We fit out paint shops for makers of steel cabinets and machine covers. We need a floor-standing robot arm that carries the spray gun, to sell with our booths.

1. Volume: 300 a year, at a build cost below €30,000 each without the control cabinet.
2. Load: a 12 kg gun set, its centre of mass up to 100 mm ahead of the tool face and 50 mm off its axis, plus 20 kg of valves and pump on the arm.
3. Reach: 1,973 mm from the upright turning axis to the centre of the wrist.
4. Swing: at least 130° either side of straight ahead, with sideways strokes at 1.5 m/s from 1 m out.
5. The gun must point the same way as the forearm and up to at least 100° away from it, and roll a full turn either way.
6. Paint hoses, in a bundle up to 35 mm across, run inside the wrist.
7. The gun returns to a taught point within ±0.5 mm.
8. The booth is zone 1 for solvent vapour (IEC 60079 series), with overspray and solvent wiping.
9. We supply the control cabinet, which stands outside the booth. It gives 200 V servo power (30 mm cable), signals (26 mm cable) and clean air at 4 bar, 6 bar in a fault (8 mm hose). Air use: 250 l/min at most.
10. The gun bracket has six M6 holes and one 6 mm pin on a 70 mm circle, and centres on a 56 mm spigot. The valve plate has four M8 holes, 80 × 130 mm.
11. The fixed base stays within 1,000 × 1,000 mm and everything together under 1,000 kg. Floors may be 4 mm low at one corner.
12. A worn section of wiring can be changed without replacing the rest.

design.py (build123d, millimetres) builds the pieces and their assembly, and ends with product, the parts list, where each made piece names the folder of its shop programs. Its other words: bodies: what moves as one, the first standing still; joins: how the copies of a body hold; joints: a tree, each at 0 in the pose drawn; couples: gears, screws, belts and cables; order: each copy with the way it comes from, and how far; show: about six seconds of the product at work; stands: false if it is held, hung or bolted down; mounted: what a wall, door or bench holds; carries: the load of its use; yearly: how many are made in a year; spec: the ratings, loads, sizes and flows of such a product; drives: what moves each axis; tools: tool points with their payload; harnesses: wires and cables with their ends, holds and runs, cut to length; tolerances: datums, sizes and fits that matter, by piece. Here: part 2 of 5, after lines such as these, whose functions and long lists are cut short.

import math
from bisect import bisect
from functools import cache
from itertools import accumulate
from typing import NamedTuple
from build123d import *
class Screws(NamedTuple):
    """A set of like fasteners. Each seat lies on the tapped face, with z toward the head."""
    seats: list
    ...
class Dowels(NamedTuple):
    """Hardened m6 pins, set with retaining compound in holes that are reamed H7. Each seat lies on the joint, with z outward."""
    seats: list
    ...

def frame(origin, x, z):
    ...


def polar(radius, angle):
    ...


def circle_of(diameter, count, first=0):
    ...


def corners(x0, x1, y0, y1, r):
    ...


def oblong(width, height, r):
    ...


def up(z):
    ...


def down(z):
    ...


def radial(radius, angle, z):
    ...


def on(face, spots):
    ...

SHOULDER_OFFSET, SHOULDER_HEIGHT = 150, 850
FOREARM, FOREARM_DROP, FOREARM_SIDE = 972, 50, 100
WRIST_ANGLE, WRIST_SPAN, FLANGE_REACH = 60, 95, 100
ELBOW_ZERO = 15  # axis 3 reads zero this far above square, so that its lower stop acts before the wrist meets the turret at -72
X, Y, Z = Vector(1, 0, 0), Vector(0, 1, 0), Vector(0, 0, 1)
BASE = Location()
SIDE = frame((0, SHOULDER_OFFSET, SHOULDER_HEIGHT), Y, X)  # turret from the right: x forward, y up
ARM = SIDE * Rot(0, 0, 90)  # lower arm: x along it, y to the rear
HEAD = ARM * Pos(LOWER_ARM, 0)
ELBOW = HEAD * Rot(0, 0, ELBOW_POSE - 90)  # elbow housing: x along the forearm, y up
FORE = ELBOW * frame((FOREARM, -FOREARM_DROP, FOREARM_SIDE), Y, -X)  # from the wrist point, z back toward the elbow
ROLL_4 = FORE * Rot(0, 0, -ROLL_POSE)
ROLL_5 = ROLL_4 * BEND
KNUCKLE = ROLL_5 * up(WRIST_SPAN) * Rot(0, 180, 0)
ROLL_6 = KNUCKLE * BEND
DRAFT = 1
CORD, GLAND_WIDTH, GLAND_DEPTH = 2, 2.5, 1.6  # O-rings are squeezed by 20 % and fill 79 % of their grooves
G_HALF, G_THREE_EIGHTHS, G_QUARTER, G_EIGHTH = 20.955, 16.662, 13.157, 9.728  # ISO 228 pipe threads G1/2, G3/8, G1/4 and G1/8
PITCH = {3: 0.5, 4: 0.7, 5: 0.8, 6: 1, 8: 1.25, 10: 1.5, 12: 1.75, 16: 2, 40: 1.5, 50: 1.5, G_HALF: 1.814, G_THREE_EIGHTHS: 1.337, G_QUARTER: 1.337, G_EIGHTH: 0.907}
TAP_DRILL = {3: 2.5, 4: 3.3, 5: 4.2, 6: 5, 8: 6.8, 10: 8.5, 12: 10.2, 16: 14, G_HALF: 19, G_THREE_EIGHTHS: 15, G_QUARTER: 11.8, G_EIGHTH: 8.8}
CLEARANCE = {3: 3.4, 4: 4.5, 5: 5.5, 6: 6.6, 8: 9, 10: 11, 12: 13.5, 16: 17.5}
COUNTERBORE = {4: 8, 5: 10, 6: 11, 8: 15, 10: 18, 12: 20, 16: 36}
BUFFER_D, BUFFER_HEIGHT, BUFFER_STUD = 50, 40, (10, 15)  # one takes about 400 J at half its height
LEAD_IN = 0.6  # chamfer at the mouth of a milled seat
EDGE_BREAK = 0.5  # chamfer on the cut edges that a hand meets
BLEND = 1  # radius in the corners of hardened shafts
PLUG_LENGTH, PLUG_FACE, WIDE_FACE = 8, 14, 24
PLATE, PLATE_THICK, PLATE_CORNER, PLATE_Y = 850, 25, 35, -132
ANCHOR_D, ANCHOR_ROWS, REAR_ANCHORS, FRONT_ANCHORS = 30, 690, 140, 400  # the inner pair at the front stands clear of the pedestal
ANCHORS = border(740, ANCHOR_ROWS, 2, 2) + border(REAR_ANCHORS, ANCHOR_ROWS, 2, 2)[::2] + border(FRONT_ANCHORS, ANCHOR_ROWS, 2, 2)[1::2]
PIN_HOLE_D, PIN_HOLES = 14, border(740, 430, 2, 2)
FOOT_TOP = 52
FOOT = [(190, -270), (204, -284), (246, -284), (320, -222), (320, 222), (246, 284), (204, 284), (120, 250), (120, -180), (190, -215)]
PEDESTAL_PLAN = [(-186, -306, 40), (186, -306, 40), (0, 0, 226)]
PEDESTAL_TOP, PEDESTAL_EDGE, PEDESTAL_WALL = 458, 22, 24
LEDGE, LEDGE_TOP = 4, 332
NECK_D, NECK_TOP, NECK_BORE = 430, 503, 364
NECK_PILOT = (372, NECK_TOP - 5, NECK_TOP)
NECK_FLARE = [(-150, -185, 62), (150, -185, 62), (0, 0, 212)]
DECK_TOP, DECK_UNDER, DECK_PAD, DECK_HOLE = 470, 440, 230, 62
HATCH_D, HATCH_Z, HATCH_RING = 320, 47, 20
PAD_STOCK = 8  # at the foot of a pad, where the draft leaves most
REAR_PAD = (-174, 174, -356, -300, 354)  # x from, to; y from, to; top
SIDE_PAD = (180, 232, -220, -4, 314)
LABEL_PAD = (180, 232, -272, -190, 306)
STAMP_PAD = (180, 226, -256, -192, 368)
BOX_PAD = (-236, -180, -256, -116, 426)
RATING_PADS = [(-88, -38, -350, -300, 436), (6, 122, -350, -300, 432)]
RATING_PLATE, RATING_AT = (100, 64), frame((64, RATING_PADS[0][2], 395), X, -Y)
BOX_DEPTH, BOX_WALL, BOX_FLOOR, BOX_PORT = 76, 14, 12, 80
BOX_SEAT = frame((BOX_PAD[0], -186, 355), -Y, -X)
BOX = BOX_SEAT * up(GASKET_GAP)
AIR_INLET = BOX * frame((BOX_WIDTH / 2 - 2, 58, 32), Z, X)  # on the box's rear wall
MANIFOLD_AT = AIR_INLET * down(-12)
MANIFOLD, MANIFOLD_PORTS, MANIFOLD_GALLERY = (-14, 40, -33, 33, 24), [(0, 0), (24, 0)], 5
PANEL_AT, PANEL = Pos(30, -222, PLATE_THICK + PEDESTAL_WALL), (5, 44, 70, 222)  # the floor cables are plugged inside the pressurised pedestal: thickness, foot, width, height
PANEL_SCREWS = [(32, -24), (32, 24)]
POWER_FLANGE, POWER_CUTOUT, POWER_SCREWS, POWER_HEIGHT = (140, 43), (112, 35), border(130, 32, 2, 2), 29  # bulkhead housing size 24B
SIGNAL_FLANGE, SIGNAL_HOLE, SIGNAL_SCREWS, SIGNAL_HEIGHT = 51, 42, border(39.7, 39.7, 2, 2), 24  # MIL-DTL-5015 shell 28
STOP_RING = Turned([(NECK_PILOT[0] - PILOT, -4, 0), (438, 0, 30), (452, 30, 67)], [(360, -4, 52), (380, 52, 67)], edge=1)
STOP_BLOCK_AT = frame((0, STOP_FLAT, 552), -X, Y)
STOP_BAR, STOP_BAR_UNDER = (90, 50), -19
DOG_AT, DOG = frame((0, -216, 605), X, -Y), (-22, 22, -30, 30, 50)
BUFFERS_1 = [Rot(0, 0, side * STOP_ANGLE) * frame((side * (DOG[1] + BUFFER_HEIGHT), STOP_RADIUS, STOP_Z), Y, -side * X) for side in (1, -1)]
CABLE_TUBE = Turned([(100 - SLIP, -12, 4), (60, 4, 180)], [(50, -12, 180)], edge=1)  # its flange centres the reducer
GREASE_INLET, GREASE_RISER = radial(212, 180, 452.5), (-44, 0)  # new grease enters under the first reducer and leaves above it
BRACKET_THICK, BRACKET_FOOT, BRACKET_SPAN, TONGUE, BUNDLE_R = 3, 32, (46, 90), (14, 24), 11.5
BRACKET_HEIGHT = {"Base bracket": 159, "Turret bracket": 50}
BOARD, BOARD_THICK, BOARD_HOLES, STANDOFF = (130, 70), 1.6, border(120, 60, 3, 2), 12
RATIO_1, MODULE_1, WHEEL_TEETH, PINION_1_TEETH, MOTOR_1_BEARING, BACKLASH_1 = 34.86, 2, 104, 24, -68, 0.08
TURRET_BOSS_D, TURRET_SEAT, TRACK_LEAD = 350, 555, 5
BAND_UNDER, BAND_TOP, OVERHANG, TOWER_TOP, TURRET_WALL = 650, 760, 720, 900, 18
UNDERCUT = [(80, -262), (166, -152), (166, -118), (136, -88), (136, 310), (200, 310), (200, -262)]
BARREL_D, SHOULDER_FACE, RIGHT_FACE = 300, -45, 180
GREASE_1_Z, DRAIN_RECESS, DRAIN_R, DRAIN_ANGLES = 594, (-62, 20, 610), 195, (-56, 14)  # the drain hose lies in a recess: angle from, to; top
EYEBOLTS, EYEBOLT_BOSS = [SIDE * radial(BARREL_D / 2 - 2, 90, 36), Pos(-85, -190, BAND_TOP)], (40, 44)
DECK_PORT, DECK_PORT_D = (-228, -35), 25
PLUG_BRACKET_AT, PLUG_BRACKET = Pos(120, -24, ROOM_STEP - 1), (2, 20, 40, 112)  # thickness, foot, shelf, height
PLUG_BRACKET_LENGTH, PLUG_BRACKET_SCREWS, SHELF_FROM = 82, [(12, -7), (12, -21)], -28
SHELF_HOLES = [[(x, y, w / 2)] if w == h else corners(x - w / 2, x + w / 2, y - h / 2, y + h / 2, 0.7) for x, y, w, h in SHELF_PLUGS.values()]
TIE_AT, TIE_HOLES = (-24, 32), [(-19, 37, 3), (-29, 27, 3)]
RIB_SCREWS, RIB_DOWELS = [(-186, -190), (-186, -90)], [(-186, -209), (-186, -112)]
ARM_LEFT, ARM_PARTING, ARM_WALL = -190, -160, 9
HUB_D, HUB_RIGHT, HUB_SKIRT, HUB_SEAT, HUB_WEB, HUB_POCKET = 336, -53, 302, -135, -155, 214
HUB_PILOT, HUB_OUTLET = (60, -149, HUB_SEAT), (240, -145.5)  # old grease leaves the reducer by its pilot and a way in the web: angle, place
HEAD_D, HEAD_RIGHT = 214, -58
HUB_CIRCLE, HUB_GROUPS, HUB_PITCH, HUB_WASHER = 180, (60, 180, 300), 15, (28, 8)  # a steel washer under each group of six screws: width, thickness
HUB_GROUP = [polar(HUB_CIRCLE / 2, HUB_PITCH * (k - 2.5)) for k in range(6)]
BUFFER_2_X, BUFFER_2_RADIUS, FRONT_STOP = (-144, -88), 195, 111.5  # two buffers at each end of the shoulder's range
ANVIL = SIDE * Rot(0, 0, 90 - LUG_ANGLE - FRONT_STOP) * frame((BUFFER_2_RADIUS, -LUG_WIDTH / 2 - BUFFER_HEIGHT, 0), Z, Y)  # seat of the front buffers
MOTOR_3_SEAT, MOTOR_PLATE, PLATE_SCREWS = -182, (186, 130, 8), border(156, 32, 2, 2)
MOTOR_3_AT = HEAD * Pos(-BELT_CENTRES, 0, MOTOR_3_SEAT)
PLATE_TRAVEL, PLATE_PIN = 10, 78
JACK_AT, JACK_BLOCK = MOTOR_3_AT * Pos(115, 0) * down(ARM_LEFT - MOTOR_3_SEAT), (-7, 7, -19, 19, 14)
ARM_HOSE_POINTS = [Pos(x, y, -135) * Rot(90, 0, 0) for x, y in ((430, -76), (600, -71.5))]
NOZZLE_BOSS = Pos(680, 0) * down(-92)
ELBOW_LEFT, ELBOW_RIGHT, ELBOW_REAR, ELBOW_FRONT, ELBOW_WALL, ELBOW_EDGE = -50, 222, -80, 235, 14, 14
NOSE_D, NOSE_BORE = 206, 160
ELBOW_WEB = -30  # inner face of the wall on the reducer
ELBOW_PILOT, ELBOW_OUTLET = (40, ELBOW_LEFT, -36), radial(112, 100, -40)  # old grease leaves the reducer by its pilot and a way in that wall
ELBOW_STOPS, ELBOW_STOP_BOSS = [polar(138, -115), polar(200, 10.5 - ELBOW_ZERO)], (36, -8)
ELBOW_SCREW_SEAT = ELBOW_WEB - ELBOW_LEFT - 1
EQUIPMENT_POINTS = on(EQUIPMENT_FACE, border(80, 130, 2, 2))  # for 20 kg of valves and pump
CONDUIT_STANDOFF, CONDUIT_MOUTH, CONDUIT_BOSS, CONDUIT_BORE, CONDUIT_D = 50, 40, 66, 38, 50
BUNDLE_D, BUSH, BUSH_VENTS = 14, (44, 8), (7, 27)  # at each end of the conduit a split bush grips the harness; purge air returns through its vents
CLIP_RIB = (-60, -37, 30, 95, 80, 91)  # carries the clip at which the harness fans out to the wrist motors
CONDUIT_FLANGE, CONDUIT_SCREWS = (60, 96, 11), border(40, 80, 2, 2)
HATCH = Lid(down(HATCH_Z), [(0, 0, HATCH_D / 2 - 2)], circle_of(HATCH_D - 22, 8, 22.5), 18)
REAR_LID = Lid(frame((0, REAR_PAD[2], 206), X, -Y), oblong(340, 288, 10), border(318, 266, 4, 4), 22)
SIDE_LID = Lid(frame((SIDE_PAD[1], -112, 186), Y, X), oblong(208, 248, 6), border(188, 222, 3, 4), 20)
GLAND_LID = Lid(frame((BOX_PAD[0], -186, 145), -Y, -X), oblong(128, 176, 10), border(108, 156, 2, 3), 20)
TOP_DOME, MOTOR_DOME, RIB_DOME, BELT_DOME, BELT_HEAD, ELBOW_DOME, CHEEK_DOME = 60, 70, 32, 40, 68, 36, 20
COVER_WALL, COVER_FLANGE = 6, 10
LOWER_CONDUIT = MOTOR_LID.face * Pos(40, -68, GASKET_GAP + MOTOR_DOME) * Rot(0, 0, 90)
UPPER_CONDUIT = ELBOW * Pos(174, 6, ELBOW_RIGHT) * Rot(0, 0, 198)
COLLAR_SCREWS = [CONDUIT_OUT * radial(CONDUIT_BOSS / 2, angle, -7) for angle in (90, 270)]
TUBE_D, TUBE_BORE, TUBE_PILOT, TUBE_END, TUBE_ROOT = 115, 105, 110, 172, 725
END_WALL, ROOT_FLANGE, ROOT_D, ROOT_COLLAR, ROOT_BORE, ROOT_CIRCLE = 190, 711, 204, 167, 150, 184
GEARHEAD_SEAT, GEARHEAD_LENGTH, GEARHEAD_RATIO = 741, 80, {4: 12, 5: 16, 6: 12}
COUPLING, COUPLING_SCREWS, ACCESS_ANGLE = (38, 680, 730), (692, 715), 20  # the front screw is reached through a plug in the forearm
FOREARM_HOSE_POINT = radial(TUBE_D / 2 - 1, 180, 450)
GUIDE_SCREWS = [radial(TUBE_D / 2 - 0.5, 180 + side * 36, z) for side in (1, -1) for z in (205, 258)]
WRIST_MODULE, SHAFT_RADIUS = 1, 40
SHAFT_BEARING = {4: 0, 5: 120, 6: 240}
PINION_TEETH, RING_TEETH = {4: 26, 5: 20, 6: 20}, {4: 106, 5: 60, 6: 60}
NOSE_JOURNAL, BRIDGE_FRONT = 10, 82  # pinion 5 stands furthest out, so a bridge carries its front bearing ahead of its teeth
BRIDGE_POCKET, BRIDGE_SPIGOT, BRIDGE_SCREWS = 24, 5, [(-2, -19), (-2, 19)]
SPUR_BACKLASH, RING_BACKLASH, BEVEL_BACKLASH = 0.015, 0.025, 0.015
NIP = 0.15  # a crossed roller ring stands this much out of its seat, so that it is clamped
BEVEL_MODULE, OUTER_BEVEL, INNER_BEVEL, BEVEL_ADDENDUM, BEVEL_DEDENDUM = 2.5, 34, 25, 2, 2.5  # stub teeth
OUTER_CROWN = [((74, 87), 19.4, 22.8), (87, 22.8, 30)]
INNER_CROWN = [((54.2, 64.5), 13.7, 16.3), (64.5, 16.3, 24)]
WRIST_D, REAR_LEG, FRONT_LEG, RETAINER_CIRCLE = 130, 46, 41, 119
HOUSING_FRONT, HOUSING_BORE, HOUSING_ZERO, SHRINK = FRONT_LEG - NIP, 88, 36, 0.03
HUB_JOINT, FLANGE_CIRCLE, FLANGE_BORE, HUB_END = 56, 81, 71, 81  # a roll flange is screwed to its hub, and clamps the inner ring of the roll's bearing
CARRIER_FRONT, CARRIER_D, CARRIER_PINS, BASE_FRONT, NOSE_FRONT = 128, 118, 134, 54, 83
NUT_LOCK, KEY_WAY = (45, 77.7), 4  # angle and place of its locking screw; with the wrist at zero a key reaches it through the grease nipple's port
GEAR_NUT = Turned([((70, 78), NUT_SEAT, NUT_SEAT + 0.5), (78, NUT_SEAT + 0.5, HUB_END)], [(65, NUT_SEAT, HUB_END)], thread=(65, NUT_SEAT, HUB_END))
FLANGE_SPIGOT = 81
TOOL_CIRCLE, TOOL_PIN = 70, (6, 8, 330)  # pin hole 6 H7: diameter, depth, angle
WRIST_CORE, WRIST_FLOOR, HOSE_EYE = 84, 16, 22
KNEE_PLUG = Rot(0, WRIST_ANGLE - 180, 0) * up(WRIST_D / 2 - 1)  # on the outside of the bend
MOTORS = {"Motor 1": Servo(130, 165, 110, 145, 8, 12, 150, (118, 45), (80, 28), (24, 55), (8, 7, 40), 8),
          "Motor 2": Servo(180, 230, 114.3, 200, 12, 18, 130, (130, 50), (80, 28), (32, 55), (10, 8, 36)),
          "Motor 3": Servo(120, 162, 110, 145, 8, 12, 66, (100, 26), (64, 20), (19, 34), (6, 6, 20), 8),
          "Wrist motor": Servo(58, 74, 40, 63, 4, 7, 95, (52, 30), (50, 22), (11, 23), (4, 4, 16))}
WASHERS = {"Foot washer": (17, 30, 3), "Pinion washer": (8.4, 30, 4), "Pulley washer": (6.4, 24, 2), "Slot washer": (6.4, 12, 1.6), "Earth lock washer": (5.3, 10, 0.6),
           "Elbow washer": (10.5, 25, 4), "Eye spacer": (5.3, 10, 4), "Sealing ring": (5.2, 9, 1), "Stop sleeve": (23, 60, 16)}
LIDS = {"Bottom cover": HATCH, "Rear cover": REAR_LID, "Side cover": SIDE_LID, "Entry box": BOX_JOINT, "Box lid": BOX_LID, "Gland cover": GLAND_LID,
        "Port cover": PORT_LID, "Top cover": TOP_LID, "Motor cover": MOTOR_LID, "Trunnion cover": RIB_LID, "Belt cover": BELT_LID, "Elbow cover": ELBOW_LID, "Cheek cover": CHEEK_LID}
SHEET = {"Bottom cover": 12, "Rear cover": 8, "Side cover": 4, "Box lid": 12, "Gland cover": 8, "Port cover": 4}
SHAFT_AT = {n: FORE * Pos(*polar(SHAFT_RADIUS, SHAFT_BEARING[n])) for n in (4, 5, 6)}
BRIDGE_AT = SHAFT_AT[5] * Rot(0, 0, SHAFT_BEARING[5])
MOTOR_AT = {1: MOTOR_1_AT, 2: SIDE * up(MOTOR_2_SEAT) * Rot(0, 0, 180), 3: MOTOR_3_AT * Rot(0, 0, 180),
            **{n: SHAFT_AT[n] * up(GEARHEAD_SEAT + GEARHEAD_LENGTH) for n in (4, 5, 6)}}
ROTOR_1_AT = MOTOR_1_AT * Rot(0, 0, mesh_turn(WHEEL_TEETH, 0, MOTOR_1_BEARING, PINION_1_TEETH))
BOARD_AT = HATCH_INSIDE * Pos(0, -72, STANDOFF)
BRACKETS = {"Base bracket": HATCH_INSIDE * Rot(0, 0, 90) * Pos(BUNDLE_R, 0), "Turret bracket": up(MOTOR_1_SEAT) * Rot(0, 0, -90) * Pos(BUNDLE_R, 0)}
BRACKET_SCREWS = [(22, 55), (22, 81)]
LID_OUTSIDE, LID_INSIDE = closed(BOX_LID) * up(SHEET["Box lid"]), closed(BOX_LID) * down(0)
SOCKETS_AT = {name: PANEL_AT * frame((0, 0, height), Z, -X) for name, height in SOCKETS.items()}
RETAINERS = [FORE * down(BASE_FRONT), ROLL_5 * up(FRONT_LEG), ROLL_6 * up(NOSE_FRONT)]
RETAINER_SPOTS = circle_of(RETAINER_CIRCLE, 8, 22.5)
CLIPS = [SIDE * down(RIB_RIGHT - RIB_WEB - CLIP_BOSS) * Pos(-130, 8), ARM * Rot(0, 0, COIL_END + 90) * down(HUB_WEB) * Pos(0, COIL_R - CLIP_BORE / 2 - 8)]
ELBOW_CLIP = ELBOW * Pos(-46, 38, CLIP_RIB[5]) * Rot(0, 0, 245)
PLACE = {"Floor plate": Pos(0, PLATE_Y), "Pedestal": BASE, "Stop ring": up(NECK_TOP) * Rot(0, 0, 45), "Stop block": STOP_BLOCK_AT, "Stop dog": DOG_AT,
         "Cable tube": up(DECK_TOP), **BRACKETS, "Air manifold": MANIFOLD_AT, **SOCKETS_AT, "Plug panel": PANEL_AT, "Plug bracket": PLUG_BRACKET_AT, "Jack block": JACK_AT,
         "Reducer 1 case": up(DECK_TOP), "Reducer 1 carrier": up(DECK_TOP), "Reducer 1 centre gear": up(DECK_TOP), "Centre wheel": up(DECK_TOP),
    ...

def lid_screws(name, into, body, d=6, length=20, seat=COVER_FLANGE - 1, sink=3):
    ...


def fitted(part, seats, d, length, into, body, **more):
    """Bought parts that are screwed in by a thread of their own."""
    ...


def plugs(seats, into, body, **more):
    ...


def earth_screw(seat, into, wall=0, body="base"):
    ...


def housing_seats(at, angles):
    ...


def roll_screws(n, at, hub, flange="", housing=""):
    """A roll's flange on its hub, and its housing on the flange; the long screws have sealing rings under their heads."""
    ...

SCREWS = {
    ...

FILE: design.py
    "signal socket": Screws(on(SOCKETS_AT["Signal socket"], SIGNAL_SCREWS), 4, 10, 4, "Signal socket", "Plug panel", "base", wall=PANEL[0]),
    "panel": Screws(on(PANEL_AT, PANEL_SCREWS), 6, 16, PANEL[0], "Plug panel", "Pedestal", "base", wall=PEDESTAL_WALL),
    "Gland cover": lid_screws("Gland cover", "Pedestal", "base"),
    "manifold": Screws(on(AIR_INLET * up(-12), [(12, -27), (12, 27)]), 6, 25, 12, "Entry box", "Air manifold", "base", 3),
    "box earth": earth_screw(BOX * Pos(92, -20, BOX_FLOOR - 1), "Entry box", BOX_FLOOR - 1),
    "pedestal earth": earth_screw(Pos(*polar(HATCH_D / 2 - 11, 225), HATCH_Z + HATCH_RING), "Pedestal", HATCH_RING),
    "lid earth": earth_screw(LID_INSIDE * Pos(40, -40), "Box lid", SHEET["Box lid"]),
    "screen earth": earth_screw(PANEL_AT * frame((PANEL[0], 28, 120), Y, X), "Plug panel", PANEL[0]),
    "outer earth": earth_screw(Pos(-290, -60, FOOT_TOP), "Pedestal", FOOT_TOP - PLATE_THICK),
    "conduit earth": earth_screw(LOWER_CONDUIT * radial(CONDUIT_BOSS / 2, 180, 44), "Conduit elbow", body="turret"),
    "turret earth": earth_screw(frame((UNDERCUT[3][0], 20, 672), Y, X), "Turret", body="turret"),
    "air inlet": fitted("Air elbow", [AIR_INLET], G_QUARTER, 9, "Entry box", "base", wall=12),
    "air outlets": fitted("Air fitting", on(MANIFOLD_AT * up(MANIFOLD[4]), MANIFOLD_PORTS), G_EIGHTH, 7, "Air manifold", "base", passage=MANIFOLD[4]),
    "pressure switch": fitted("Pressure switch", on(LID_OUTSIDE, [(-20, 65)]), G_QUARTER, 8, "Box lid", "base", wall=SHEET["Box lid"]),
    "exhaust": fitted("Exhaust valve", on(LID_OUTSIDE, [(-80, 65)]), G_HALF, 11, "Box lid", "base", wall=SHEET["Box lid"]),
    "standoffs": fitted("Standoff", on(BOARD_AT * up(-STANDOFF), BOARD_HOLES), 3, 5, "Bottom cover", "base"),
    "board": Screws(on(BOARD_AT, BOARD_HOLES), 3, 6, BOARD_THICK, "", "", "base"),
    "lower bracket": Screws(on(BRACKETS["Base bracket"], BRACKET_SCREWS), 5, 8, BRACKET_THICK, "Base bracket", "Bottom cover", "base"),
    "buffers 1": fitted("Buffer", BUFFERS_1, *BUFFER_STUD, "Stop block", "base"),
    "grease 1": fitted("Base nipple", [GREASE_INLET], G_THREE_EIGHTHS, 8, "Pedestal", "base", passage=171),
    "wheel": Screws(on(up(DECK_TOP + 108), circle_of(96, 6)), 6, 25, 14, "Centre wheel", "Reducer 1 centre gear", "centre gear", 8),
    "case 1": Screws(on(down(TURRET_SEAT), circle_of(316, 8, 22.5 - MOTOR_1_BEARING)), 12, 45, 25, "Reducer 1 case", "Turret", "turret"),
    "dog": Screws(on(DOG_AT, [(0, -17), (0, 17)]), 12, 55, DOG[4] - 13, "Stop dog", "Turret", "turret", 13),
    "motor 1": Screws(on(MOTOR_AT[1], circle_of(MOTORS["Motor 1"].circle, 4, 45)), 8, 25, MOTORS["Motor 1"].flange, "", "Turret", "turret"),
    "pinion 1": Screws([ROTOR_1_AT * down(-MOTORS["Motor 1"].shaft[1])], 8, 20, 5, "", "Motor 1 rotor", "rotor 1"),
    "upper bracket": Screws(on(BRACKETS["Turret bracket"], BRACKET_SCREWS), 5, 16, BRACKET_THICK, "Turret bracket", "Turret", "turret"),
    "motor 2": Screws(on(MOTOR_AT[2], circle_of(MOTORS["Motor 2"].circle, 4, 45)), 12, 35, MOTORS["Motor 2"].flange, "", "Turret", "turret", wall=17),
    "input 2": Screws([MOTOR_AT[2] * down(-MOTORS["Motor 2"].shaft[1])], 8, 75, 60, "", "Motor 2 rotor", "rotor 2"),
    "case 2": Screws(on(SIDE * down(SHOULDER_FACE), circle_of(273, 16, 11.25)), 12, 45, 28, "Reducer 2 case", "Turret", "turret"),
    "rib": Screws(on(up(BAND_TOP), RIB_SCREWS), 12, 30, 13, "Shoulder bracket", "Turret", "turret", 3),
    "buffers 2": fitted("Buffer", [seat * Pos(x, 0) for seat in (Pos(0, SHOULDER_OFFSET - BUFFER_2_RADIUS, BAND_TOP), ANVIL) for x in BUFFER_2_X], *BUFFER_STUD, "Turret", "turret"),
    "outlet 1": fitted("Drain elbow", [radial(DRAIN_R - 1, DRAIN_ANGLES[0], GREASE_1_Z)], G_EIGHTH, 7, "Turret", "turret", passage=56),
    "relief": fitted("Relief valve", [radial(DRAIN_R - 1, DRAIN_ANGLES[1], GREASE_1_Z) * Rot(0, 0, 180)], 6, 6, "Turret", "turret"),
    "grease 2": fitted("Grease nipple", [SIDE * radial(BARREL_D / 2 - 1, -45, -12)], 6, 6, "Turret", "turret", passage=26),
    "clip 1": Screws([CLIPS[0]], 5, 8, 2, "", "Shoulder bracket", "turret"),
    "Top cover": lid_screws("Top cover", "Turret", "turret"),
    "Port cover": lid_screws("Port cover", "Turret", "turret", 5, 12),
    "plug bracket": Screws(on(PLUG_BRACKET_AT, PLUG_BRACKET_SCREWS), 5, 8, PLUG_BRACKET[0], "Plug bracket", "Turret", "turret"),
    "Motor cover": lid_screws("Motor cover", "Turret", "turret"),
    "Trunnion cover": lid_screws("Trunnion cover", "Shoulder bracket", "turret"),
    "lower conduit": Screws(on(LOWER_CONDUIT, CONDUIT_SCREWS), 6, 20, 9, "Conduit elbow", "Motor cover", "turret", 3),
    "lower collar": fitted("Collar screw", [LOWER_CONDUIT * seat for seat in COLLAR_SCREWS], 4, 6, "Conduit elbow", "turret", wall=5),
    "hub": Screws([seat for group in HUB_GROUPS for seat in on(ARM * Rot(0, 0, group) * down(HUB_SEAT), HUB_GROUP)],
                  12, 55, HUB_SEAT - HUB_WEB + HUB_WASHER[1], "", "Reducer 2 carrier", "lower arm"),
    "trunnion": Screws(on(ARM * down(ARM_LEFT), circle_of(232, 8, 22.5)), 6, 20, 5.5, "Trunnion", "Lower arm", "lower arm", 6.5),
    "clip 2": Screws([CLIPS[1]], 5, 8, 2, "", "Lower arm", "lower arm"),
    "outlet 2": fitted("Outlet plug", [ARM * radial(HUB_D / 2 - 2, *HUB_OUTLET)], G_QUARTER, PLUG_LENGTH, "Lower arm", "lower arm", passage=138),
    "motor 3": Screws(on(MOTOR_AT[3], circle_of(MOTORS["Motor 3"].circle, 4, 45)), 8, 20, MOTORS["Motor 3"].flange, "", "Motor plate", "lower arm", wall=MOTOR_PLATE[2]),
    "motor plate": Screws(on(MOTOR_3_AT * down(0), PLATE_SCREWS), 6, 20, MOTOR_PLATE[2] + WASHERS["Slot washer"][2], "", "Lower arm", "lower arm"),
    "jack block": Screws(on(JACK_AT, [(0, -13), (0, 13)]), 5, 25, JACK_BLOCK[4], "Jack block", "Lower arm", "lower arm"),
    "belt jack": Screws([JACK_AT * radial(JACK_BLOCK[1], 0, JACK_BLOCK[4] / 2)], 6, 50, 12, "", "Jack block", "lower arm", wall=2 * JACK_BLOCK[1], part="Jack screw"),
    "motor pulley": Screws([MOTOR_AT[3] * down(-MOTORS["Motor 3"].shaft[1])], 6, 16, 2.5, "", "Motor 3 rotor", "rotor 3"),
    "elbow pulley": Screws([HEAD * down(-216)], 6, 16, 2.5, "", "Input shaft", "input 3"),
    "input 3": Screws([HEAD * up(-100)], 6, 50, 36, "", "Input shaft", "input 3"),
    "case 3": Screws(on(HEAD * up(-105), circle_of(167, 12, 15)), 8, 35, 18, "Reducer 3 case", "Lower arm", "lower arm"),
    "grease 3": fitted("Grease nipple", [HEAD * radial(HEAD_D / 2 - 2, -30, -126)], 6, 6, "Lower arm", "lower arm", passage=34),
    "nozzle 1": fitted("Purge nozzle", [ARM * NOZZLE_BOSS], 6, 8, "Lower arm", "lower arm"),
    "Belt cover": lid_screws("Belt cover", "Lower arm", "lower arm", 5, 20, COVER_FLANGE - 3, 4),
    "carrier 3": Screws(on(ELBOW * up(ELBOW_LEFT), circle_of(90, 9)), 10, 40, ELBOW_SCREW_SEAT + WASHERS["Elbow washer"][2], "", "Reducer 3 carrier", "forearm"),
    "stops 3": Screws([ELBOW * Pos(x, y) * down(ELBOW_LEFT) for x, y in ELBOW_STOPS], 16, 25, 0, "", "Elbow housing", "forearm"),
    "outlet 3": plugs([ELBOW * ELBOW_OUTLET], "Elbow housing", "forearm", passage=94),
    "nozzle 2": fitted("Purge nozzle", [ELBOW * Pos(95, 75, ELBOW_WEB)], 6, 8, "Elbow housing", "forearm"),
    "clip 3": Screws([ELBOW_CLIP], 5, 12, 2, "", "Elbow housing", "forearm", wall=CLIP_RIB[5] - CLIP_RIB[4]),
    "Elbow cover": lid_screws("Elbow cover", "Elbow housing", "forearm", sink=ELBOW_DOME),
    "Cheek cover": lid_screws("Cheek cover", "Elbow housing", "forearm", sink=CHEEK_DOME),
    "upper conduit": Screws(on(UPPER_CONDUIT, CONDUIT_SCREWS), 6, 20, 9, "", "Elbow housing", "forearm"),
    "upper collar": fitted("Collar screw", [UPPER_CONDUIT * seat for seat in COLLAR_SCREWS], 4, 6, "", "forearm", wall=5),
    "root": Screws(on(FORE * down(FOREARM - ELBOW_FRONT), circle_of(ROOT_CIRCLE, 8, 22.5)), 8, 40, FOREARM - ELBOW_FRONT - ROOT_FLANGE, "Forearm, Bulkhead", "Elbow housing", "forearm"),
    "bulkhead": Screws(on(FORE * up(TUBE_ROOT), circle_of(ROOT_CIRCLE, 4)), 6, 16, 5.5, "Bulkhead", "Forearm", "forearm", 6.5, wall=TUBE_ROOT - ROOT_FLANGE),
    **{f"gearhead {n}": Screws(on(SHAFT_AT[n] * down(GEARHEAD_SEAT), circle_of(52, 4, 45)), 5, 25, 14.5, "Bulkhead", "Gearhead" * (n == 4), "forearm", 5.5) for n in (4, 5, 6)},
    **{f"motor {n}": Screws(on(MOTOR_AT[n], circle_of(MOTORS["Wrist motor"].circle, 4, 45)), 4, 16, MOTORS["Wrist motor"].flange, "", "Gearhead" * (n == 4), "forearm") for n in (4, 5, 6)},
    "pinion carrier": Screws(on(FORE * down(TUBE_END), [polar(44, group + side) for group in (60, 180, 300) for side in (-18, 18)]),
                             6, 50, 33, "Pinion carrier", "Forearm", "forearm", 11, wall=END_WALL - TUBE_END),
    "access": plugs([FORE * radial(78.5, a + ACCESS_ANGLE, COUPLING_SCREWS[0]) for a in SHAFT_BEARING.values()], "Forearm", "forearm", wall=10),
    "wrist base": Screws([FORE * radial(CARRIER_D / 2, a, CARRIER_PINS) for a in (25, 95, 145, 215, 265, 335)], 4, 10, 3, "Wrist base", "Pinion carrier", "forearm", 2),
    "bridge": Screws(on(BRIDGE_AT * down(CARRIER_FRONT), BRIDGE_SCREWS), 6, 50, 38, "Pinion bridge", "Pinion carrier", "forearm", CARRIER_FRONT - BRIDGE_FRONT - 38),
    "grease 4": fitted("Grease nipple", [FORE * radial(WRIST_D / 2 - 0.5, *NUT_LOCK)], 6, 6, "Wrist base", "forearm", wall=5.5),
    "nut lock": fitted("Locking screw", [ROLL_4 * radial(38.5, *NUT_LOCK)], 4, 6, "", "ring 5"),
    **roll_screws(4, ROLL_4, "Roll hub", "Roll flange", "Wrist housing"),
    **roll_screws(5, KNUCKLE, "Bevel sleeve"),
    "guide": Screws([FORE * seat for seat in GUIDE_SCREWS], 4, 10, 5, "Hose guide", "Forearm", "forearm", 2, wall=5),
    "retainer 4": Screws(on(RETAINERS[0] * up(-NIP), RETAINER_SPOTS), 4, 12, 2.8 + NIP, "Retainer", "Wrist base", "forearm", 4.2),
    "hose eye": Screws([ROLL_4 * radial(WRIST_D / 2 - 1, 180, HOSE_EYE)], 5, 16, WASHERS["Eye spacer"][2] + 2, "", "Wrist housing", "roll 4"),
    "outlet 4": plugs([ROLL_4 * KNEE_PLUG], "Wrist housing", "roll 4", passage=24),
    "outlet 5": plugs([KNUCKLE * KNEE_PLUG], "", "roll 5"),
    "retainer 5": Screws(on(RETAINERS[1] * up(-NIP), RETAINER_SPOTS), 4, 12, 2.8 + NIP, "", "Wrist housing", "roll 4"),
    "retainer 6": Screws(on(ROLL_6 * up(HOUSING_FRONT), RETAINER_SPOTS), 4, 55, NOSE_FRONT - HOUSING_FRONT + 2.8, "Wrist nose", "", "roll 5"),
    "idler": fitted("Set screw", [KNUCKLE * radial(30, a, 38) for a in (135, 225)], 4, 5, "Idler bevel", "idler", wall=5),
    "flange": Screws(on(ROLL_6 * up(FLANGE_SPIGOT - NIP), circle_of(76, 6, 30)[:5]), 5, 20, 13 + NIP, "Tool flange", "Flange bevel", "flange", 6, wall=13),
}
EARTHS = ("box earth", "pedestal earth", "lid earth", "screen earth", "outer earth", "conduit earth", "turret earth")
UNDER_WASHERS = {key: SCREWS[key]._replace(grip=grip, through=piece, into="") for key, grip, piece in
                 [("feet", FOOT_TOP - PLATE_THICK, "Pedestal"), ("hub", HUB_SEAT - HUB_WEB, "Lower arm"), ("carrier 3", ELBOW_SCREW_SEAT, "Elbow housing")]}
UNDER_WASHERS["outer 4"] = SCREWS["outer 4"]._replace(grip=SCREWS["outer 4"].grip - WASHERS["Sealing ring"][2], through="Wrist housing", into="", sink=46)
FREE_THREADS = {  # blind, for the gun, the user's equipment and hose clamps, and two M16 eyebolts (DIN 580)
    "tool": Screws(on(ROLL_6 * up(FLANGE_REACH), circle_of(TOOL_CIRCLE, 6)), 6, 9, 0, "", "Tool flange", "flange"),
    "equipment": Screws([ELBOW * seat for seat in EQUIPMENT_POINTS], 8, 14, 0, "", "Elbow housing", "forearm"),
    "forearm hoses": Screws([FORE * FOREARM_HOSE_POINT], 6, 9, 0, "", "Forearm", "forearm", wall=10),
    "arm hoses": Screws([ARM * seat for seat in ARM_HOSE_POINTS], 6, 9, 0, "", "Lower arm", "lower arm"),
    "turret hoses": Screws([SIDE * radial(BARREL_D / 2 - 1, 0, z) for z in (7, 47)], 6, 9, 0, "", "Turret", "turret"),
    "eyebolts": Screws(EYEBOLTS, 16, 27, 0, "", "Turret", "turret"),
}
NUT_THREAD = Screws([ROLL_4 * radial(GEAR_NUT.outside[1][0] / 2, *NUT_LOCK)], 4, 6, 0, "", "Gear nut", "ring 5", wall=7)
DOWELS = {
    "ring": Dowels(on(up(NECK_TOP), circle_of(400, 2)), 12, 40, 20, STOP_RING.outside[-1][2], "Stop ring-1", "Pedestal-1", "base", paired=True),  # 24 kN each in a stop from full speed
    "stop block": Dowels(on(STOP_BLOCK_AT, [(-34, 0), (34, 0)]), 12, 40, 18, STOP_BAR[1], "Stop block-1", "Stop ring-1", "base", paired=True),
    "dog": Dowels([DOG_AT], 12, 40, 18, DOG[4], "Stop dog-1", "Turret-1", "turret"),
    "rib": Dowels(on(up(BAND_TOP), RIB_DOWELS), 6, 20, 8, 14, "Shoulder bracket-1", "Turret-1", "turret", paired=True),  # reamed with a mandrel holding the seal's seat on axis 2
    "belt jack": Dowels([PLACE["Motor plate"] * Pos(PLATE_PIN, 0, MOTOR_PLATE[2])], 12, 20, 7.5, 0, "", "Motor plate-1", "lower arm", MOTOR_PLATE[2]),
    "bulkhead": Dowels(on(FORE * up(TUBE_ROOT), [polar(ROOT_CIRCLE / 2, 45)]), 6, 20, 9, 12, "Bulkhead-1", "Forearm-1", "forearm", TUBE_ROOT - ROOT_FLANGE),
    "pinion carrier": Dowels(on(FORE * down(TUBE_END), [(-32, 0)]), 6, 20, 10, TUBE_END - CARRIER_FRONT, "Pinion carrier-1", "Forearm-1", "forearm", END_WALL - TUBE_END),
    "wrist base": Dowels([FORE * radial(CARRIER_D / 2, a, CARRIER_PINS) for a in (60, 180, 300)], 6, 20, 16.5, 4, "Wrist base-1", "Pinion carrier-1", "forearm", paired=True),
    "ring gear 4": Dowels([ROLL_4 * radial(55, a, 77) for a in range(0, 360, 90)], 4, 10, 7.2, 3, "Ring gear 4-1", "Roll hub-1", "roll 4"),
    **{f"flange {n}": Dowels([at * Pos(FLANGE_CIRCLE / 2, 0) * down(HUB_JOINT + NIP)], 4, 10, 5, 5, f"Roll flange-{n - 3}", hub, f"roll {n}", sunk=True)
       for n, at, hub in ((4, ROLL_4, "Roll hub-1"), (5, KNUCKLE, "Bevel sleeve-1"))},
    **{f"housing {n}": Dowels(housing_seats(at, [180]), 4, 10, 5, 5, f"Wrist housing-{n - 3}", f"Roll flange-{n - 3}", f"roll {n}", sunk=True) for n, at in ((4, ROLL_4), (5, KNUCKLE))},
}
# At an axis' zero a gauge with two pins, 30 apart, enters a 4 H7 hole on each side of the joint
ZERO_PIN, ZERO_DEPTH, ZERO_SPAN = 4, 6, 30
ZERO_HOLES = {
    "Stop ring": [radial(226, 180, 558)],
    "Turret": [radial(215, 180, 558 + ZERO_SPAN), SIDE * radial(BARREL_D / 2, 0, -35)],
    "Lower arm": [ARM * radial(166.5, -90, -35 - ZERO_SPAN), HEAD * radial(105.5, 40 + ELBOW_ZERO, -68)],
    "Elbow housing": [ELBOW * radial(103.5, 130, -68 + ZERO_SPAN)],
    "Wrist base": [FORE * radial(WRIST_D / 2, 90, HOUSING_ZERO + ZERO_SPAN)],
    "Wrist housing": [ROLL_4 * radial(WRIST_D / 2, 90, HOUSING_ZERO), ROLL_5 * radial(WRIST_D / 2, 90, WRIST_SPAN - HOUSING_ZERO - ZERO_SPAN)],
    "Wrist nose": [ROLL_6 * radial(WRIST_D / 2, 315, 95.5 - ZERO_SPAN)],
    "Tool flange": [ROLL_6 * radial(45, 315, 95.5)],
}
WAYS = {  # plain drilled ways for grease, and for the key to the gear nut's locking screw: mouth, diameter, depth
    "Cable tube": [(Pos(*GREASE_RISER, DECK_TOP + 4), 6, 16.5)],
    "Ring gear 4": [(ROLL_4 * radial(58, *NUT_LOCK), KEY_WAY, 3.5)],
    "Roll hub": [(ROLL_4 * radial(55, *NUT_LOCK), KEY_WAY, 14.5)],
}

O_RINGS = {  # inner diameter, the face that has the groove, its piece and its body
    "manifold": (38, MANIFOLD_AT * Pos(12, 0) * down(0), "Air manifold", "base"),
    "tube": (DECK_HOLE, up(DECK_TOP - 12), "Pedestal", "base"),
    "carrier 1 grease": (110, up(DECK_TOP), "Pedestal", "base"),
    "carrier 1": (200, up(DECK_TOP), "Pedestal", "base"),
    "case 1": (280, down(TURRET_SEAT), "Turret", "turret"),
    "motor 1": (110, MOTOR_AT[1], "Turret", "turret"),
    "motor 2": (114, MOTOR_AT[2], "Turret", "turret"),
    "case 2": (250, SIDE * down(SHOULDER_FACE), "Turret", "turret"),
    "deck port": (DECK_PORT_D + 5, Pos(DECK_PORT) * up(BAND_TOP), "Turret", "turret"),
    "lower conduit": (BUSH[0] + 2, LOWER_CONDUIT * down(0), "Conduit elbow", "turret"),
    "carrier 2": (200, ARM * up(HUB_SEAT), "Lower arm", "lower arm"),
    "carrier 2 grease": (110, ARM * up(HUB_SEAT), "Lower arm", "lower arm"),
    "trunnion": (HUB_POCKET, ARM * down(ARM_LEFT), "Lower arm", "lower arm"),
    "case 3": (150, HEAD * up(-105), "Lower arm", "lower arm"),
    "carrier 3": (110, ELBOW * down(ELBOW_LEFT), "Elbow housing", "forearm"),
    "carrier 3 grease": (62, ELBOW * down(ELBOW_LEFT), "Elbow housing", "forearm"),
    "bulkhead": (NOSE_BORE, FORE * down(FOREARM - ELBOW_FRONT), "Elbow housing", "forearm"),
    "upper conduit": (BUSH[0] + 2, UPPER_CONDUIT * down(0), "", "forearm"),
}

def glands_of(piece):
    """The O-ring grooves of a piece, in its own coordinates."""
    return [(d, PLACE[piece].inverse() * face) for d, face, owner, _ in O_RINGS.values() if owner == piece]


class Bore(NamedTuple):
    """A drilled hole: its mouth, with z pointing out of the piece, and its thread if it has one."""
    mouth: Location
    d: float
    depth: float
    kind: str  # blind, through or flat
    thread: float = 0
    thread_depth: float = 0  # or the reamed depth
    ream: float = 0
    mate: str = ""  # the piece that is reamed in the same pass


def reamed(mouth, d, depth, kind, mate=""):
    return Bore(mouth, d - 0.1, depth, kind, 0, depth, d, mate)


def piece_of(copy):
    return copy.rpartition("-")[0]


def holes_of(piece):
    """Every screw and pin hole of a piece, in its own coordinates."""
    found, home = [], PLACE[piece].inverse()
    for s in [*SCREWS.values(), *FREE_THREADS.values(), *UNDER_WASHERS.values(), NUT_THREAD]:
        for seat in s.seats:
            if piece == s.into and s.wall:
                found.append(Bore(home * seat, TAP_DRILL[s.d], s.wall + 0.5, "through", s.d, s.wall + 0.5))
            elif piece == s.into:
                thread = math.ceil(s.length - s.grip + 1.5 * PITCH[s.d])
                found.append(Bore(home * seat, TAP_DRILL[s.d], s.passage or math.ceil(thread + 2 * PITCH[s.d]), "blind", s.d, thread))
            if piece in s.through.split(", "):
                found.append(Bore(home * seat * up(s.grip + s.sink), CLEARANCE[s.d], s.grip + s.sink + 0.5, "through"))
                if s.sink and s.through.startswith(piece):
                    found.append(Bore(home * seat * up(s.grip + s.sink), COUNTERBORE[s.d], s.sink, "flat"))
    for s in DOWELS.values():
        for seat in s.seats:
            if s.into == f"{piece}-1":
                found.append(reamed(home * seat * up(0.1), s.d, (s.wall or s.depth + 0.5) + 0.5, "through" if s.wall else "blind", piece_of(s.through) * s.paired))
            if s.through == f"{piece}-1" and s.sunk:
                found.append(reamed(home * seat * down(0), s.d, s.grip + 1, "blind"))
            elif s.through == f"{piece}-1":
                found.append(reamed(home * seat * up(s.grip), s.d, s.grip + 0.5, "through", piece_of(s.into) * s.paired))
    found += [Bore(home * mouth, d, depth, "through") for mouth, d, depth in WAYS.get(piece, ())]
    return found + [reamed(home * mouth, ZERO_PIN, ZERO_DEPTH, "blind") for mouth in ZERO_HOLES.get(piece, ())]


# ---------------------------------------------------------------- features
def rod(d, z0, z1, at=BASE):
    return at * Solid.make_cylinder(d / 2, z1 - z0, Plane.XY.offset(z0))


def block(x0, x1, y0, y1, z0, z1, at=BASE):
    return at * Solid.make_box(x1 - x0, y1 - y0, z1 - z0, Plane((x0, y0, z0)))


def cut(*solids):
    add(list(solids), mode=Mode.SUBTRACT)


def bore(steps, at=BASE):
    for step in steps:
        cut(rod(*step, at))


def spun(points):
    """The solid that a closed (radius, z) profile sweeps about z."""
    return Solid.revolve(Face(Wire.make_polygon([(r, 0, z) for r, z in points])), 360, Axis.Z)


def screw_holes(piece):
    """Drills, taps and counterbores the piece for all its fasteners."""
    holes = holes_of(piece)
    for flat in (False, True):
        tools = []
        for h in holes:
            if (h.kind == "flat") == flat:
                wide = (h.thread or h.ream) / 2
                top = [(wide, 0), (wide, -h.thread_depth), (h.d / 2, -h.thread_depth)] if wide else [(h.d / 2, 0)]
                tip = [(h.d / 2, -h.depth), (0, -h.depth - 0.3 * h.d * (h.kind == "blind"))]
                tools.append(h.mouth * spun(list(dict.fromkeys([(0, 0), *top, *tip]))))
        if tools:
            cut(*tools)


def glands(piece):
    for d, face in glands_of(piece):
        cut(rod(d + 2 * GLAND_WIDTH, -GLAND_DEPTH, 0, face) - rod(d, -GLAND_DEPTH, 0, face))


def spot_faces(piece, key, d, depth=6):
    cut(*(rod(d, 0, depth, PLACE[piece].inverse() * seat) for seat in (SCREWS | FREE_THREADS)[key].seats))


def lead_ins(mouths):
    """Chamfers the mouths of bores, each a diameter and a place with z pointing out."""
    for d, at in mouths:
        cut(at * spun([(0, 0), (d / 2 + LEAD_IN, 0), (d / 2 - LEAD_IN, -2 * LEAD_IN), (0, -2 * LEAD_IN)]))


def flank(steps, edge, way):
    """The (radius, z) line of a row of steps with its square outer corners chamfered; way is 1 outside, -1 in a bore."""
    points = [(d / 2, z) for size, *span in steps for d, z in zip(size if isinstance(size, tuple) else (size, size), span)]
    points = [(points[0][0] - way * 9, points[0][1]), *dict.fromkeys(points), (points[-1][0] - way * 9, points[-1][1])]
    line = []
    for before, here, after in zip(points, points[1:], points[2:]):
        a, b = Vector(here) - Vector(before), Vector(after) - Vector(here)
        size = min(edge, 0.45 * a.length, 0.45 * b.length)
        if here[0] and way * a.normalized().cross(b.normalized()).Z > 0.98:
            line += [tuple(p)[:2] for p in (Vector(here) - a.normalized() * size, Vector(here) + b.normalized() * size)]
        else:
            line.append(here)
    return line


def turn(shape):
    """Revolves a round piece and cuts its grooves."""
    outside = flank(shape.outside, shape.edge, 1)
    add(spun([(0, outside[0][1]), *outside, (0, outside[-1][1])]))
    if shape.inside:
        inside = [p for p in flank(shape.inside, shape.edge, -1) if p[0]]
        cut(spun([(0, inside[0][1]), *inside, (0, inside[-1][1])]))
    for d, z0, z1 in shape.grooves:
        cut(spun([(d / 2, z0), (d, z0), (d, z1), (d / 2, z1)]))
    bore(shape.recesses)


def blend(part, shape):
    """Rounds the inside corners of a round piece."""
    circles = part.edges().filter_by(GeomType.CIRCLE)
    fillet([e for e in circles for d, z in shape.blends if abs(e.radius - d / 2) + abs(e.arc_center.Z - z) < 1e-3], BLEND)


def outline(circles, inset=0, least=2):
    """The face inside arcs (x, y, radius) and their tangents, anticlockwise; a negative radius is a hollow corner."""
    if len(circles) == 1:
        return Pos(circles[0][:2]) * Face(Wire.make_circle(circles[0][2] - inset))
    normals = [math.degrees(math.atan2(v - y, u - x) - math.acos((r - s) / math.hypot(u - x, v - y))) for (x, y, r), (u, v, s) in zip(circles, circles[1:] + circles[:1])]
    arcs = []
    for (x, y, r), first, last in zip(circles, normals[-1:] + normals, normals):
        swept = (last - first) % 360 if r > 0 else -((first - last) % 360)
        radius = r - inset if r < 0 or r - inset > least else 3 * least
        centre = Vector(x, y) + Vector(polar((r - inset - radius) / math.cos(math.radians(swept / 2)), first + swept / 2))
        arcs.append([centre + Vector(polar(radius, first + swept * t)) for t in (0, 0.5, 1)])
    return Face(Wire([edge for a, b in zip(arcs, arcs[1:] + arcs[:1]) for edge in (Edge.make_three_point_arc(*a), Edge.make_line(a[2], b[0]))]))


def polygon(points):
    return Face(Wire.make_polygon(points))


def prism(face, z0, z1, taper=0, edge=0, at=BASE):
    """A face drawn out from z0 to z1; with a taper it narrows toward z1, where its edge may be rounded."""
    with BuildPart() as drawn:
        extrude(up(z0) * (face if (face.normal_at().Z > 0) == (z1 > z0) else -face), amount=abs(z1 - z0), taper=taper)
        if edge:
            fillet(drawn.faces().sort_by(Axis.Z)[-1 if z1 > z0 else 0].edges(), edge)
    return at * drawn.part.solid()


def drafted(face, z0, parting, z1, edges=(0, 0), at=BASE):
    """Adds a body that has draft both ways from its parting."""
    add(prism(face, parting, z0, DRAFT, edges[0], at))
    add(prism(face, parting, z1, DRAFT, edges[1], at))


def section(x, y0, y1, z0, z1, n, mid):
    """A link's outline across x: widest at mid, with draft both ways; n says how full it is above and below."""
    y, half, edges = (y0 + y1) / 2, (y1 - y0) / 2, []
    for high, power in zip((z1 - mid, z0 - mid), n):
        lean = math.tan(math.radians(1.5 * DRAFT)) * abs(high)
        turns = [k * math.pi / 400 for k in range(401)]
        rise = [abs(math.sin(t)) ** (2 / power) if 0 < k < 400 else 0 for k, t in enumerate(turns)]
        fine = [Vector(x, y + (half - lean * r) * math.copysign(abs(math.cos(t)) ** (2 / power), math.cos(t)), mid + high * r) for t, r in zip(turns, rise)]
        run = [0, *accumulate((b - a).length for a, b in zip(fine, fine[1:]))]
        spots = [(bisect(run, s := run[-1] * k / 12) - 1, s) for k in range(1, 12)]
        points = [fine[0], *(fine[i] + (fine[i + 1] - fine[i]) * ((s - run[i]) / (run[i + 1] - run[i])) for i, s in spots), fine[-1]]
        ways = [Vector(0, -lean, way * high).normalized() * (run[-1] / 12) for way in (1, -1)]
        edges.append(Edge.make_spline(points, ways, parameters=list(range(13)), scale=False))
    return Wire(edges)


def flowing(rows, wall=0, count=15):
    """A smooth solid along x through rows (x, y0, y1, z0, z1, n, mid), or the room inside its wall."""
    sections = []
    for k in range(count):
        x = rows[0][0] + (rows[-1][0] - rows[0][0]) * k / (count - 1)
        a, b = next(pair for pair in zip(rows, rows[1:]) if x <= pair[1][0])
        sizes = [a[i] + (b[i] - a[i]) * (x - a[0]) / (b[0] - a[0]) + (wall if i % 2 else -wall) for i in range(1, 5)]
        sections.append(section(x, *sizes, *a[5:]))
    return Solid.make_loft(sections)


def half_tooth(module, teeth, radius, backlash):
    """Half the angle, in degrees, that a 20 degree involute tooth takes at a radius."""
    pitch = module * teeth / 2
    pressure = math.acos(min(1, pitch * math.cos(math.radians(20)) / radius))
    return math.degrees((math.pi * module / 2 - backlash) / (2 * pitch) + math.tan(math.radians(20)) - math.radians(20) - math.tan(pressure) + pressure)


def spur_flanks(module, teeth, addendum=1.25, dedendum=1.25, backlash=SPUR_BACKLASH):
    """The flanks of a spur gear in turn round it, five points each, with a tooth on +x."""
    pitch = module * teeth / 2
    low, high = max(pitch - dedendum * module, pitch * math.cos(math.radians(20))), pitch + addendum * module
    radii = [low + (high - low) * k / 4 for k in range(5)]
    return [[polar(r, 360 * k / teeth + side * half_tooth(module, teeth, r, backlash)) for r in radii[::-side]] for k in range(teeth) for side in (-1, 1)]


def spur_teeth(module, teeth, z0, z1, backlash=SPUR_BACKLASH):
    """Cuts the gaps between the teeth of a spur gear."""
    flanks, root, gaps = spur_flanks(module, teeth, backlash=backlash), module * (teeth / 2 - 1.25), []
    for falling, rising in zip(flanks[1::2], flanks[2::2] + flanks[:1]):
        floor = [Vector(falling[4]), Vector(falling[4]).normalized() * root, Vector(rising[0]).normalized() * root, Vector(rising[0])]
        edges = [*(Edge.make_three_point_arc(*falling[k:k + 3]) for k in (0, 2)), *(Edge.make_line(a, b) for a, b in zip(floor, floor[1:]) if (b - a).length > 1e-6),
                 *(Edge.make_three_point_arc(*rising[k:k + 3]) for k in (0, 2)), Edge.make_line(rising[4], falling[0])]
        gaps.append(Solid.extrude(up(z0) * Face(Wire(edges)), Z * (z1 - z0)))
    cut(*gaps)


def internal_teeth():
    """The outline of the hole in the first roll's ring gear."""
    return [p for side in spur_flanks(WRIST_MODULE, RING_TEETH[4], 1.25, 1.1, -RING_BACKLASH) for p in side]


def bevel_gap(teeth):
    """A bevel gear's tooth gap on +x, seen from the cones' apex: its outline in the plane z = 1."""
    cone = math.radians(90 - WRIST_ANGLE / 2)
    pitch, sides = BEVEL_MODULE * teeth / 2, []
    back = pitch / math.cos(cone)
    for height in (-BEVEL_DEDENDUM, -1.2, 0, 1.2, BEVEL_ADDENDUM + 0.5):
        virtual = teeth / math.cos(cone)
        along, across = polar(back + height, 180 / virtual - half_tooth(BEVEL_MODULE, virtual, back + height, BEVEL_BACKLASH))
        z = pitch / math.tan(cone) - (along - back) * math.sin(cone)
        sides.append(((pitch + (along - back) * math.cos(cone)) / z, across / z))
    return [(x, -y) for x, y in sides] + sides[::-1]


def bevel_teeth(teeth, phase):
    """Cuts the gaps of a straight bevel gear whose apex is the origin; phase is 0 for a gap on +x, 0.5 for a tooth."""
    crown = OUTER_CROWN if teeth == OUTER_BEVEL else INNER_CROWN
    near, far = ([Vector(x, y, 1) * z for x, y in bevel_gap(teeth)] for z in (crown[0][1] - 1, crown[1][2] - 0.5))
    walls = [polygon([near[k - 1], near[k], far[k], far[k - 1]]) for k in range(len(near))]
    gap = Solid(Shell([polygon(near[::-1]), *walls, polygon(far)]))
    cut(*(Rot(0, 0, 360 * (k + phase) / teeth) * gap for k in range(teeth)))


def key_place(d, key, z):
    """Where a parallel key lies in a shaft: on +x, sunk by 0.6 of its height (DIN 6885)."""
    return radial(d / 2 - 0.6 * key[1], 0, z)


def key_shape(key, tight=0):
    with BuildPart() as bar:
        with BuildSketch():
            SlotOverall(key[2], key[0] + tight)
        extrude(amount=key[1])
    return bar.part


def keyway_top(d, key):
    return d / 2 + 0.4 * key[1] + 0.2


def keyway(d, key, z0, z1):
    cut(block(0, keyway_top(d, key), -key[0] / 2, key[0] / 2, z0, z1))


def round_piece(shape, piece=None):
    with BuildPart() as part:
        turn(shape)
        if piece:
            screw_holes(piece)
    return part.part


def window(lid, depth, piece):
    """The opening under a lid, in the coordinates of the piece that carries it."""
    return prism(outline(lid.outline, lid.rim), -depth, 10, at=PLACE[piece].inverse() * lid.face)


# ---------------------------------------------------------------- base
def make_floor_plate():
    with BuildPart() as plate:
        with BuildSketch():
            RectangleRounded(PLATE, PLATE, PLATE_CORNER)
            with Locations(*ANCHORS):
                Circle(ANCHOR_D / 2, mode=Mode.SUBTRACT)
            with Locations(*PIN_HOLES):
                Circle(PIN_HOLE_D / 2, mode=Mode.SUBTRACT)
        extrude(amount=PLATE_THICK)
        chamfer(plate.edges().group_by(Axis.Z)[-1], EDGE_BREAK)
        screw_holes("Floor plate")
    return plate.part


def pad(x0, x1, y0, y1, top):
    """A pad on the pedestal's wall that runs down to its foot, as cast."""
    return prism(outline(corners(x0, x1, y0, y1, 12), -PAD_STOCK), PLATE_THICK, top, DRAFT, 3)


@cache
def pedestal_body(faced=True):
    with BuildPart() as body:
        add(prism(outline(PEDESTAL_PLAN), PLATE_THICK, PEDESTAL_TOP, DRAFT, PEDESTAL_EDGE))
        add(prism(outline(PEDESTAL_PLAN, -LEDGE), PLATE_THICK, LEDGE_TOP, DRAFT, LEDGE - 1))
        add(prism(outline([(0, 0, NECK_D / 2 + 1)]), PEDESTAL_TOP - 30, NECK_TOP, DRAFT))
        add(prism(outline(NECK_FLARE), PEDESTAL_TOP - 6, PEDESTAL_TOP + 12, 68))
        foot = prism(polygon(FOOT), PLATE_THICK, FOOT_TOP, 3 * DRAFT, at=Pos(0, PLATE_Y))
        add([foot, foot.mirror(Plane.YZ)])
        for sizes, face in [(REAR_PAD, REAR_LID.face), (SIDE_PAD, SIDE_LID.face), (LABEL_PAD, SIDE_LID.face), (STAMP_PAD, SIDE_LID.face), (BOX_PAD, BOX_SEAT), *((p, RATING_AT) for p in RATING_PADS)]:
            add(pad(*sizes).cut(block(-400, 400, -500, 400, 0, 40, face)) if faced else pad(*sizes))
    return body.part


@cache
def pedestal_room():
    with BuildPart() as room:
        add(prism(outline(PEDESTAL_PLAN, PEDESTAL_WALL), PLATE_THICK + PEDESTAL_WALL, DECK_UNDER, DRAFT, 12))
        cut(rod(HATCH_D + 2 * PEDESTAL_WALL, PLATE_THICK, HATCH_Z + HATCH_RING))
        add(window(HATCH, 30, "Pedestal"))
        add(window(REAR_LID, 45, "Pedestal"))
        add(window(SIDE_LID, 45, "Pedestal"))
        add(window(GLAND_LID, 45, "Pedestal"))
        add(rod(BOX_PORT, -45, 10, BOX_SEAT))
    return room.part


def neck_well():
    """The well in which the first reducer stands, round its seat."""
    return spun([(0, DECK_TOP), (DECK_PAD / 2, DECK_TOP), (DECK_PAD / 2 + 4, DECK_TOP - 6), (NECK_BORE / 2 - 6, DECK_TOP - 6),
                 (NECK_BORE / 2 - 2, DECK_TOP), (NECK_BORE / 2, NECK_TOP + 10), (0, NECK_TOP + 10)])


def make_pedestal():
    with BuildPart() as pedestal:
        add(pedestal_body())
        cut(pedestal_room(), neck_well())
        bore([(HATCH_D, PLATE_THICK, HATCH_Z), (DECK_HOLE, DECK_UNDER - 1, DECK_TOP), (100, DECK_TOP - 12, DECK_TOP), NECK_PILOT])
        spot_faces("Pedestal", "grease 1", WIDE_FACE, 10)
        glands("Pedestal")
        screw_holes("Pedestal")
    return pedestal.part


def make_stop_ring():
    with BuildPart() as ring:
        turn(STOP_RING)
        cut(block(-80, 80, -30, 30, 0, 20, PLACE["Stop ring"].inverse() * STOP_BLOCK_AT))  # seat of the stop block
        screw_holes("Stop ring")
    return ring.part


def steel_block(sizes, piece):
    with BuildPart() as part:
        add(prism(outline(corners(*sizes[:4], 3)), 0, sizes[4]))
        screw_holes(piece)
    return part.part


def make_stop_block():
    with BuildPart() as bar:
        add(block(-100, 100, STOP_BAR_UNDER, STOP_BAR_UNDER + STOP_BAR[0], 0, STOP_BAR[1]))
        for seat in BUFFERS_1:
            split(bisect_by=Plane(STOP_BLOCK_AT.inverse() * seat), keep=Keep.BOTTOM)
        screw_holes("Stop block")
    return bar.part


def make_stop_dog():
    return steel_block(DOG, "Stop dog")


def make_air_manifold():
    with BuildPart() as manifold:
        add(steel_block(MANIFOLD, "Air manifold"))
        cut(prism(outline([(x, y, 6) for x, y in MANIFOLD_PORTS]), 0, MANIFOLD_GALLERY))
        glands("Air manifold")
    return manifold.part


def make_cable_tube():
    return round_piece(CABLE_TUBE, "Cable tube")


def bracket_upright(height):
    """The upright of a cable bracket reaches over to axis 1, where the harness is tied to its tongue."""
    (near, far), (wide, tall) = BRACKET_SPAN, TONGUE
    return [(far, 14), (near + 14, height - tall), (wide / 2, height - tall), (wide / 2, height), (-wide / 2, height), (-wide / 2, height - tall - wide), (near, height - tall - wide)]


def angle_section(thick, foot, height):
    """The section of a sheet that is bent once."""
    with BuildSketch(Plane.XZ) as side:
        Polygon((0, 0), (foot, 0), (foot, thick), (thick, thick), (thick, height), (0, height), align=None)
        fillet(side.vertices().sort_by_distance((0, 0, 0))[0], 2 * thick)
        fillet(side.vertices().sort_by_distance((thick, thick, 0))[0], thick)
    return side.sketch


def cable_bracket(name):
    foot, height = BRACKET_FOOT, BRACKET_HEIGHT[name]
    with BuildPart() as bracket:
        extrude(angle_section(BRACKET_THICK, foot, height), amount=BRACKET_SPAN[1], both=True)
        with BuildSketch(Plane.YZ):
            Polygon(*((y, 0) for y in BRACKET_SPAN), *bracket_upright(height), align=None)
        extrude(amount=foot, mode=Mode.INTERSECT)
        screw_holes(name)
    return bracket.part


def make_base_bracket():
    return cable_bracket("Base bracket")


def make_turret_bracket():
    return cable_bracket("Turret bracket")


SOCKET_HOLES = {"Power socket": oblong(*POWER_CUTOUT, 4), "Signal socket": [(0, 0, SIGNAL_HOLE / 2)]}


def make_plug_panel():
    thick, foot, width, height = PANEL
    with BuildPart() as panel:
        extrude(angle_section(thick, foot, height), amount=width / 2, both=True)
        cut(*(prism(outline(hole), -thick, 0, at=PANEL_AT.inverse() * SOCKETS_AT[name]) for name, hole in SOCKET_HOLES.items()))
        screw_holes("Plug panel")
    return panel.part


def make_plug_bracket():
    """A channel: its foot is screwed to the turret, its shelf holds the conduit's plugs, and the harness is tied through its upright."""
    thick, foot, shelf, height = PLUG_BRACKET
    with BuildPart() as bracket:
        extrude(angle_section(thick, foot, height / 2), amount=PLUG_BRACKET_LENGTH, dir=-Y)
        extrude(angle_section(thick, shelf, height / 2).mirror(Plane.XY.offset(height / 2)), amount=PLUG_BRACKET_LENGTH, dir=-Y)
        cut(block(0, shelf, SHELF_FROM, 0, height / 2, height))  # leaves the screws open to the driver
        cut(*(prism(outline(hole, least=0), height - thick, height) for hole in SHELF_HOLES))
        cut(*(prism(outline([hole]), 0, thick, at=Location(Plane.YZ)) for hole in TIE_HOLES))
        screw_holes("Plug bracket")
    return bracket.part


def flat_cover(name):
    with BuildPart() as cover:
        extrude(outline(LIDS[name].outline), amount=SHEET[name], dir=Z)
        screw_holes(name)
    return cover.part


def make_bottom_cover():
    return flat_cover("Bottom cover")


def make_rear_cover():
    with BuildPart() as cover:
        add(flat_cover("Rear cover"))
        chamfer(cover.faces().sort_by(Axis.Z)[-1].outer_wire().edges(), EDGE_BREAK)
    return cover.part


def make_side_cover():
    return flat_cover("Side cover")


def make_box_lid():
    return flat_cover("Box lid")
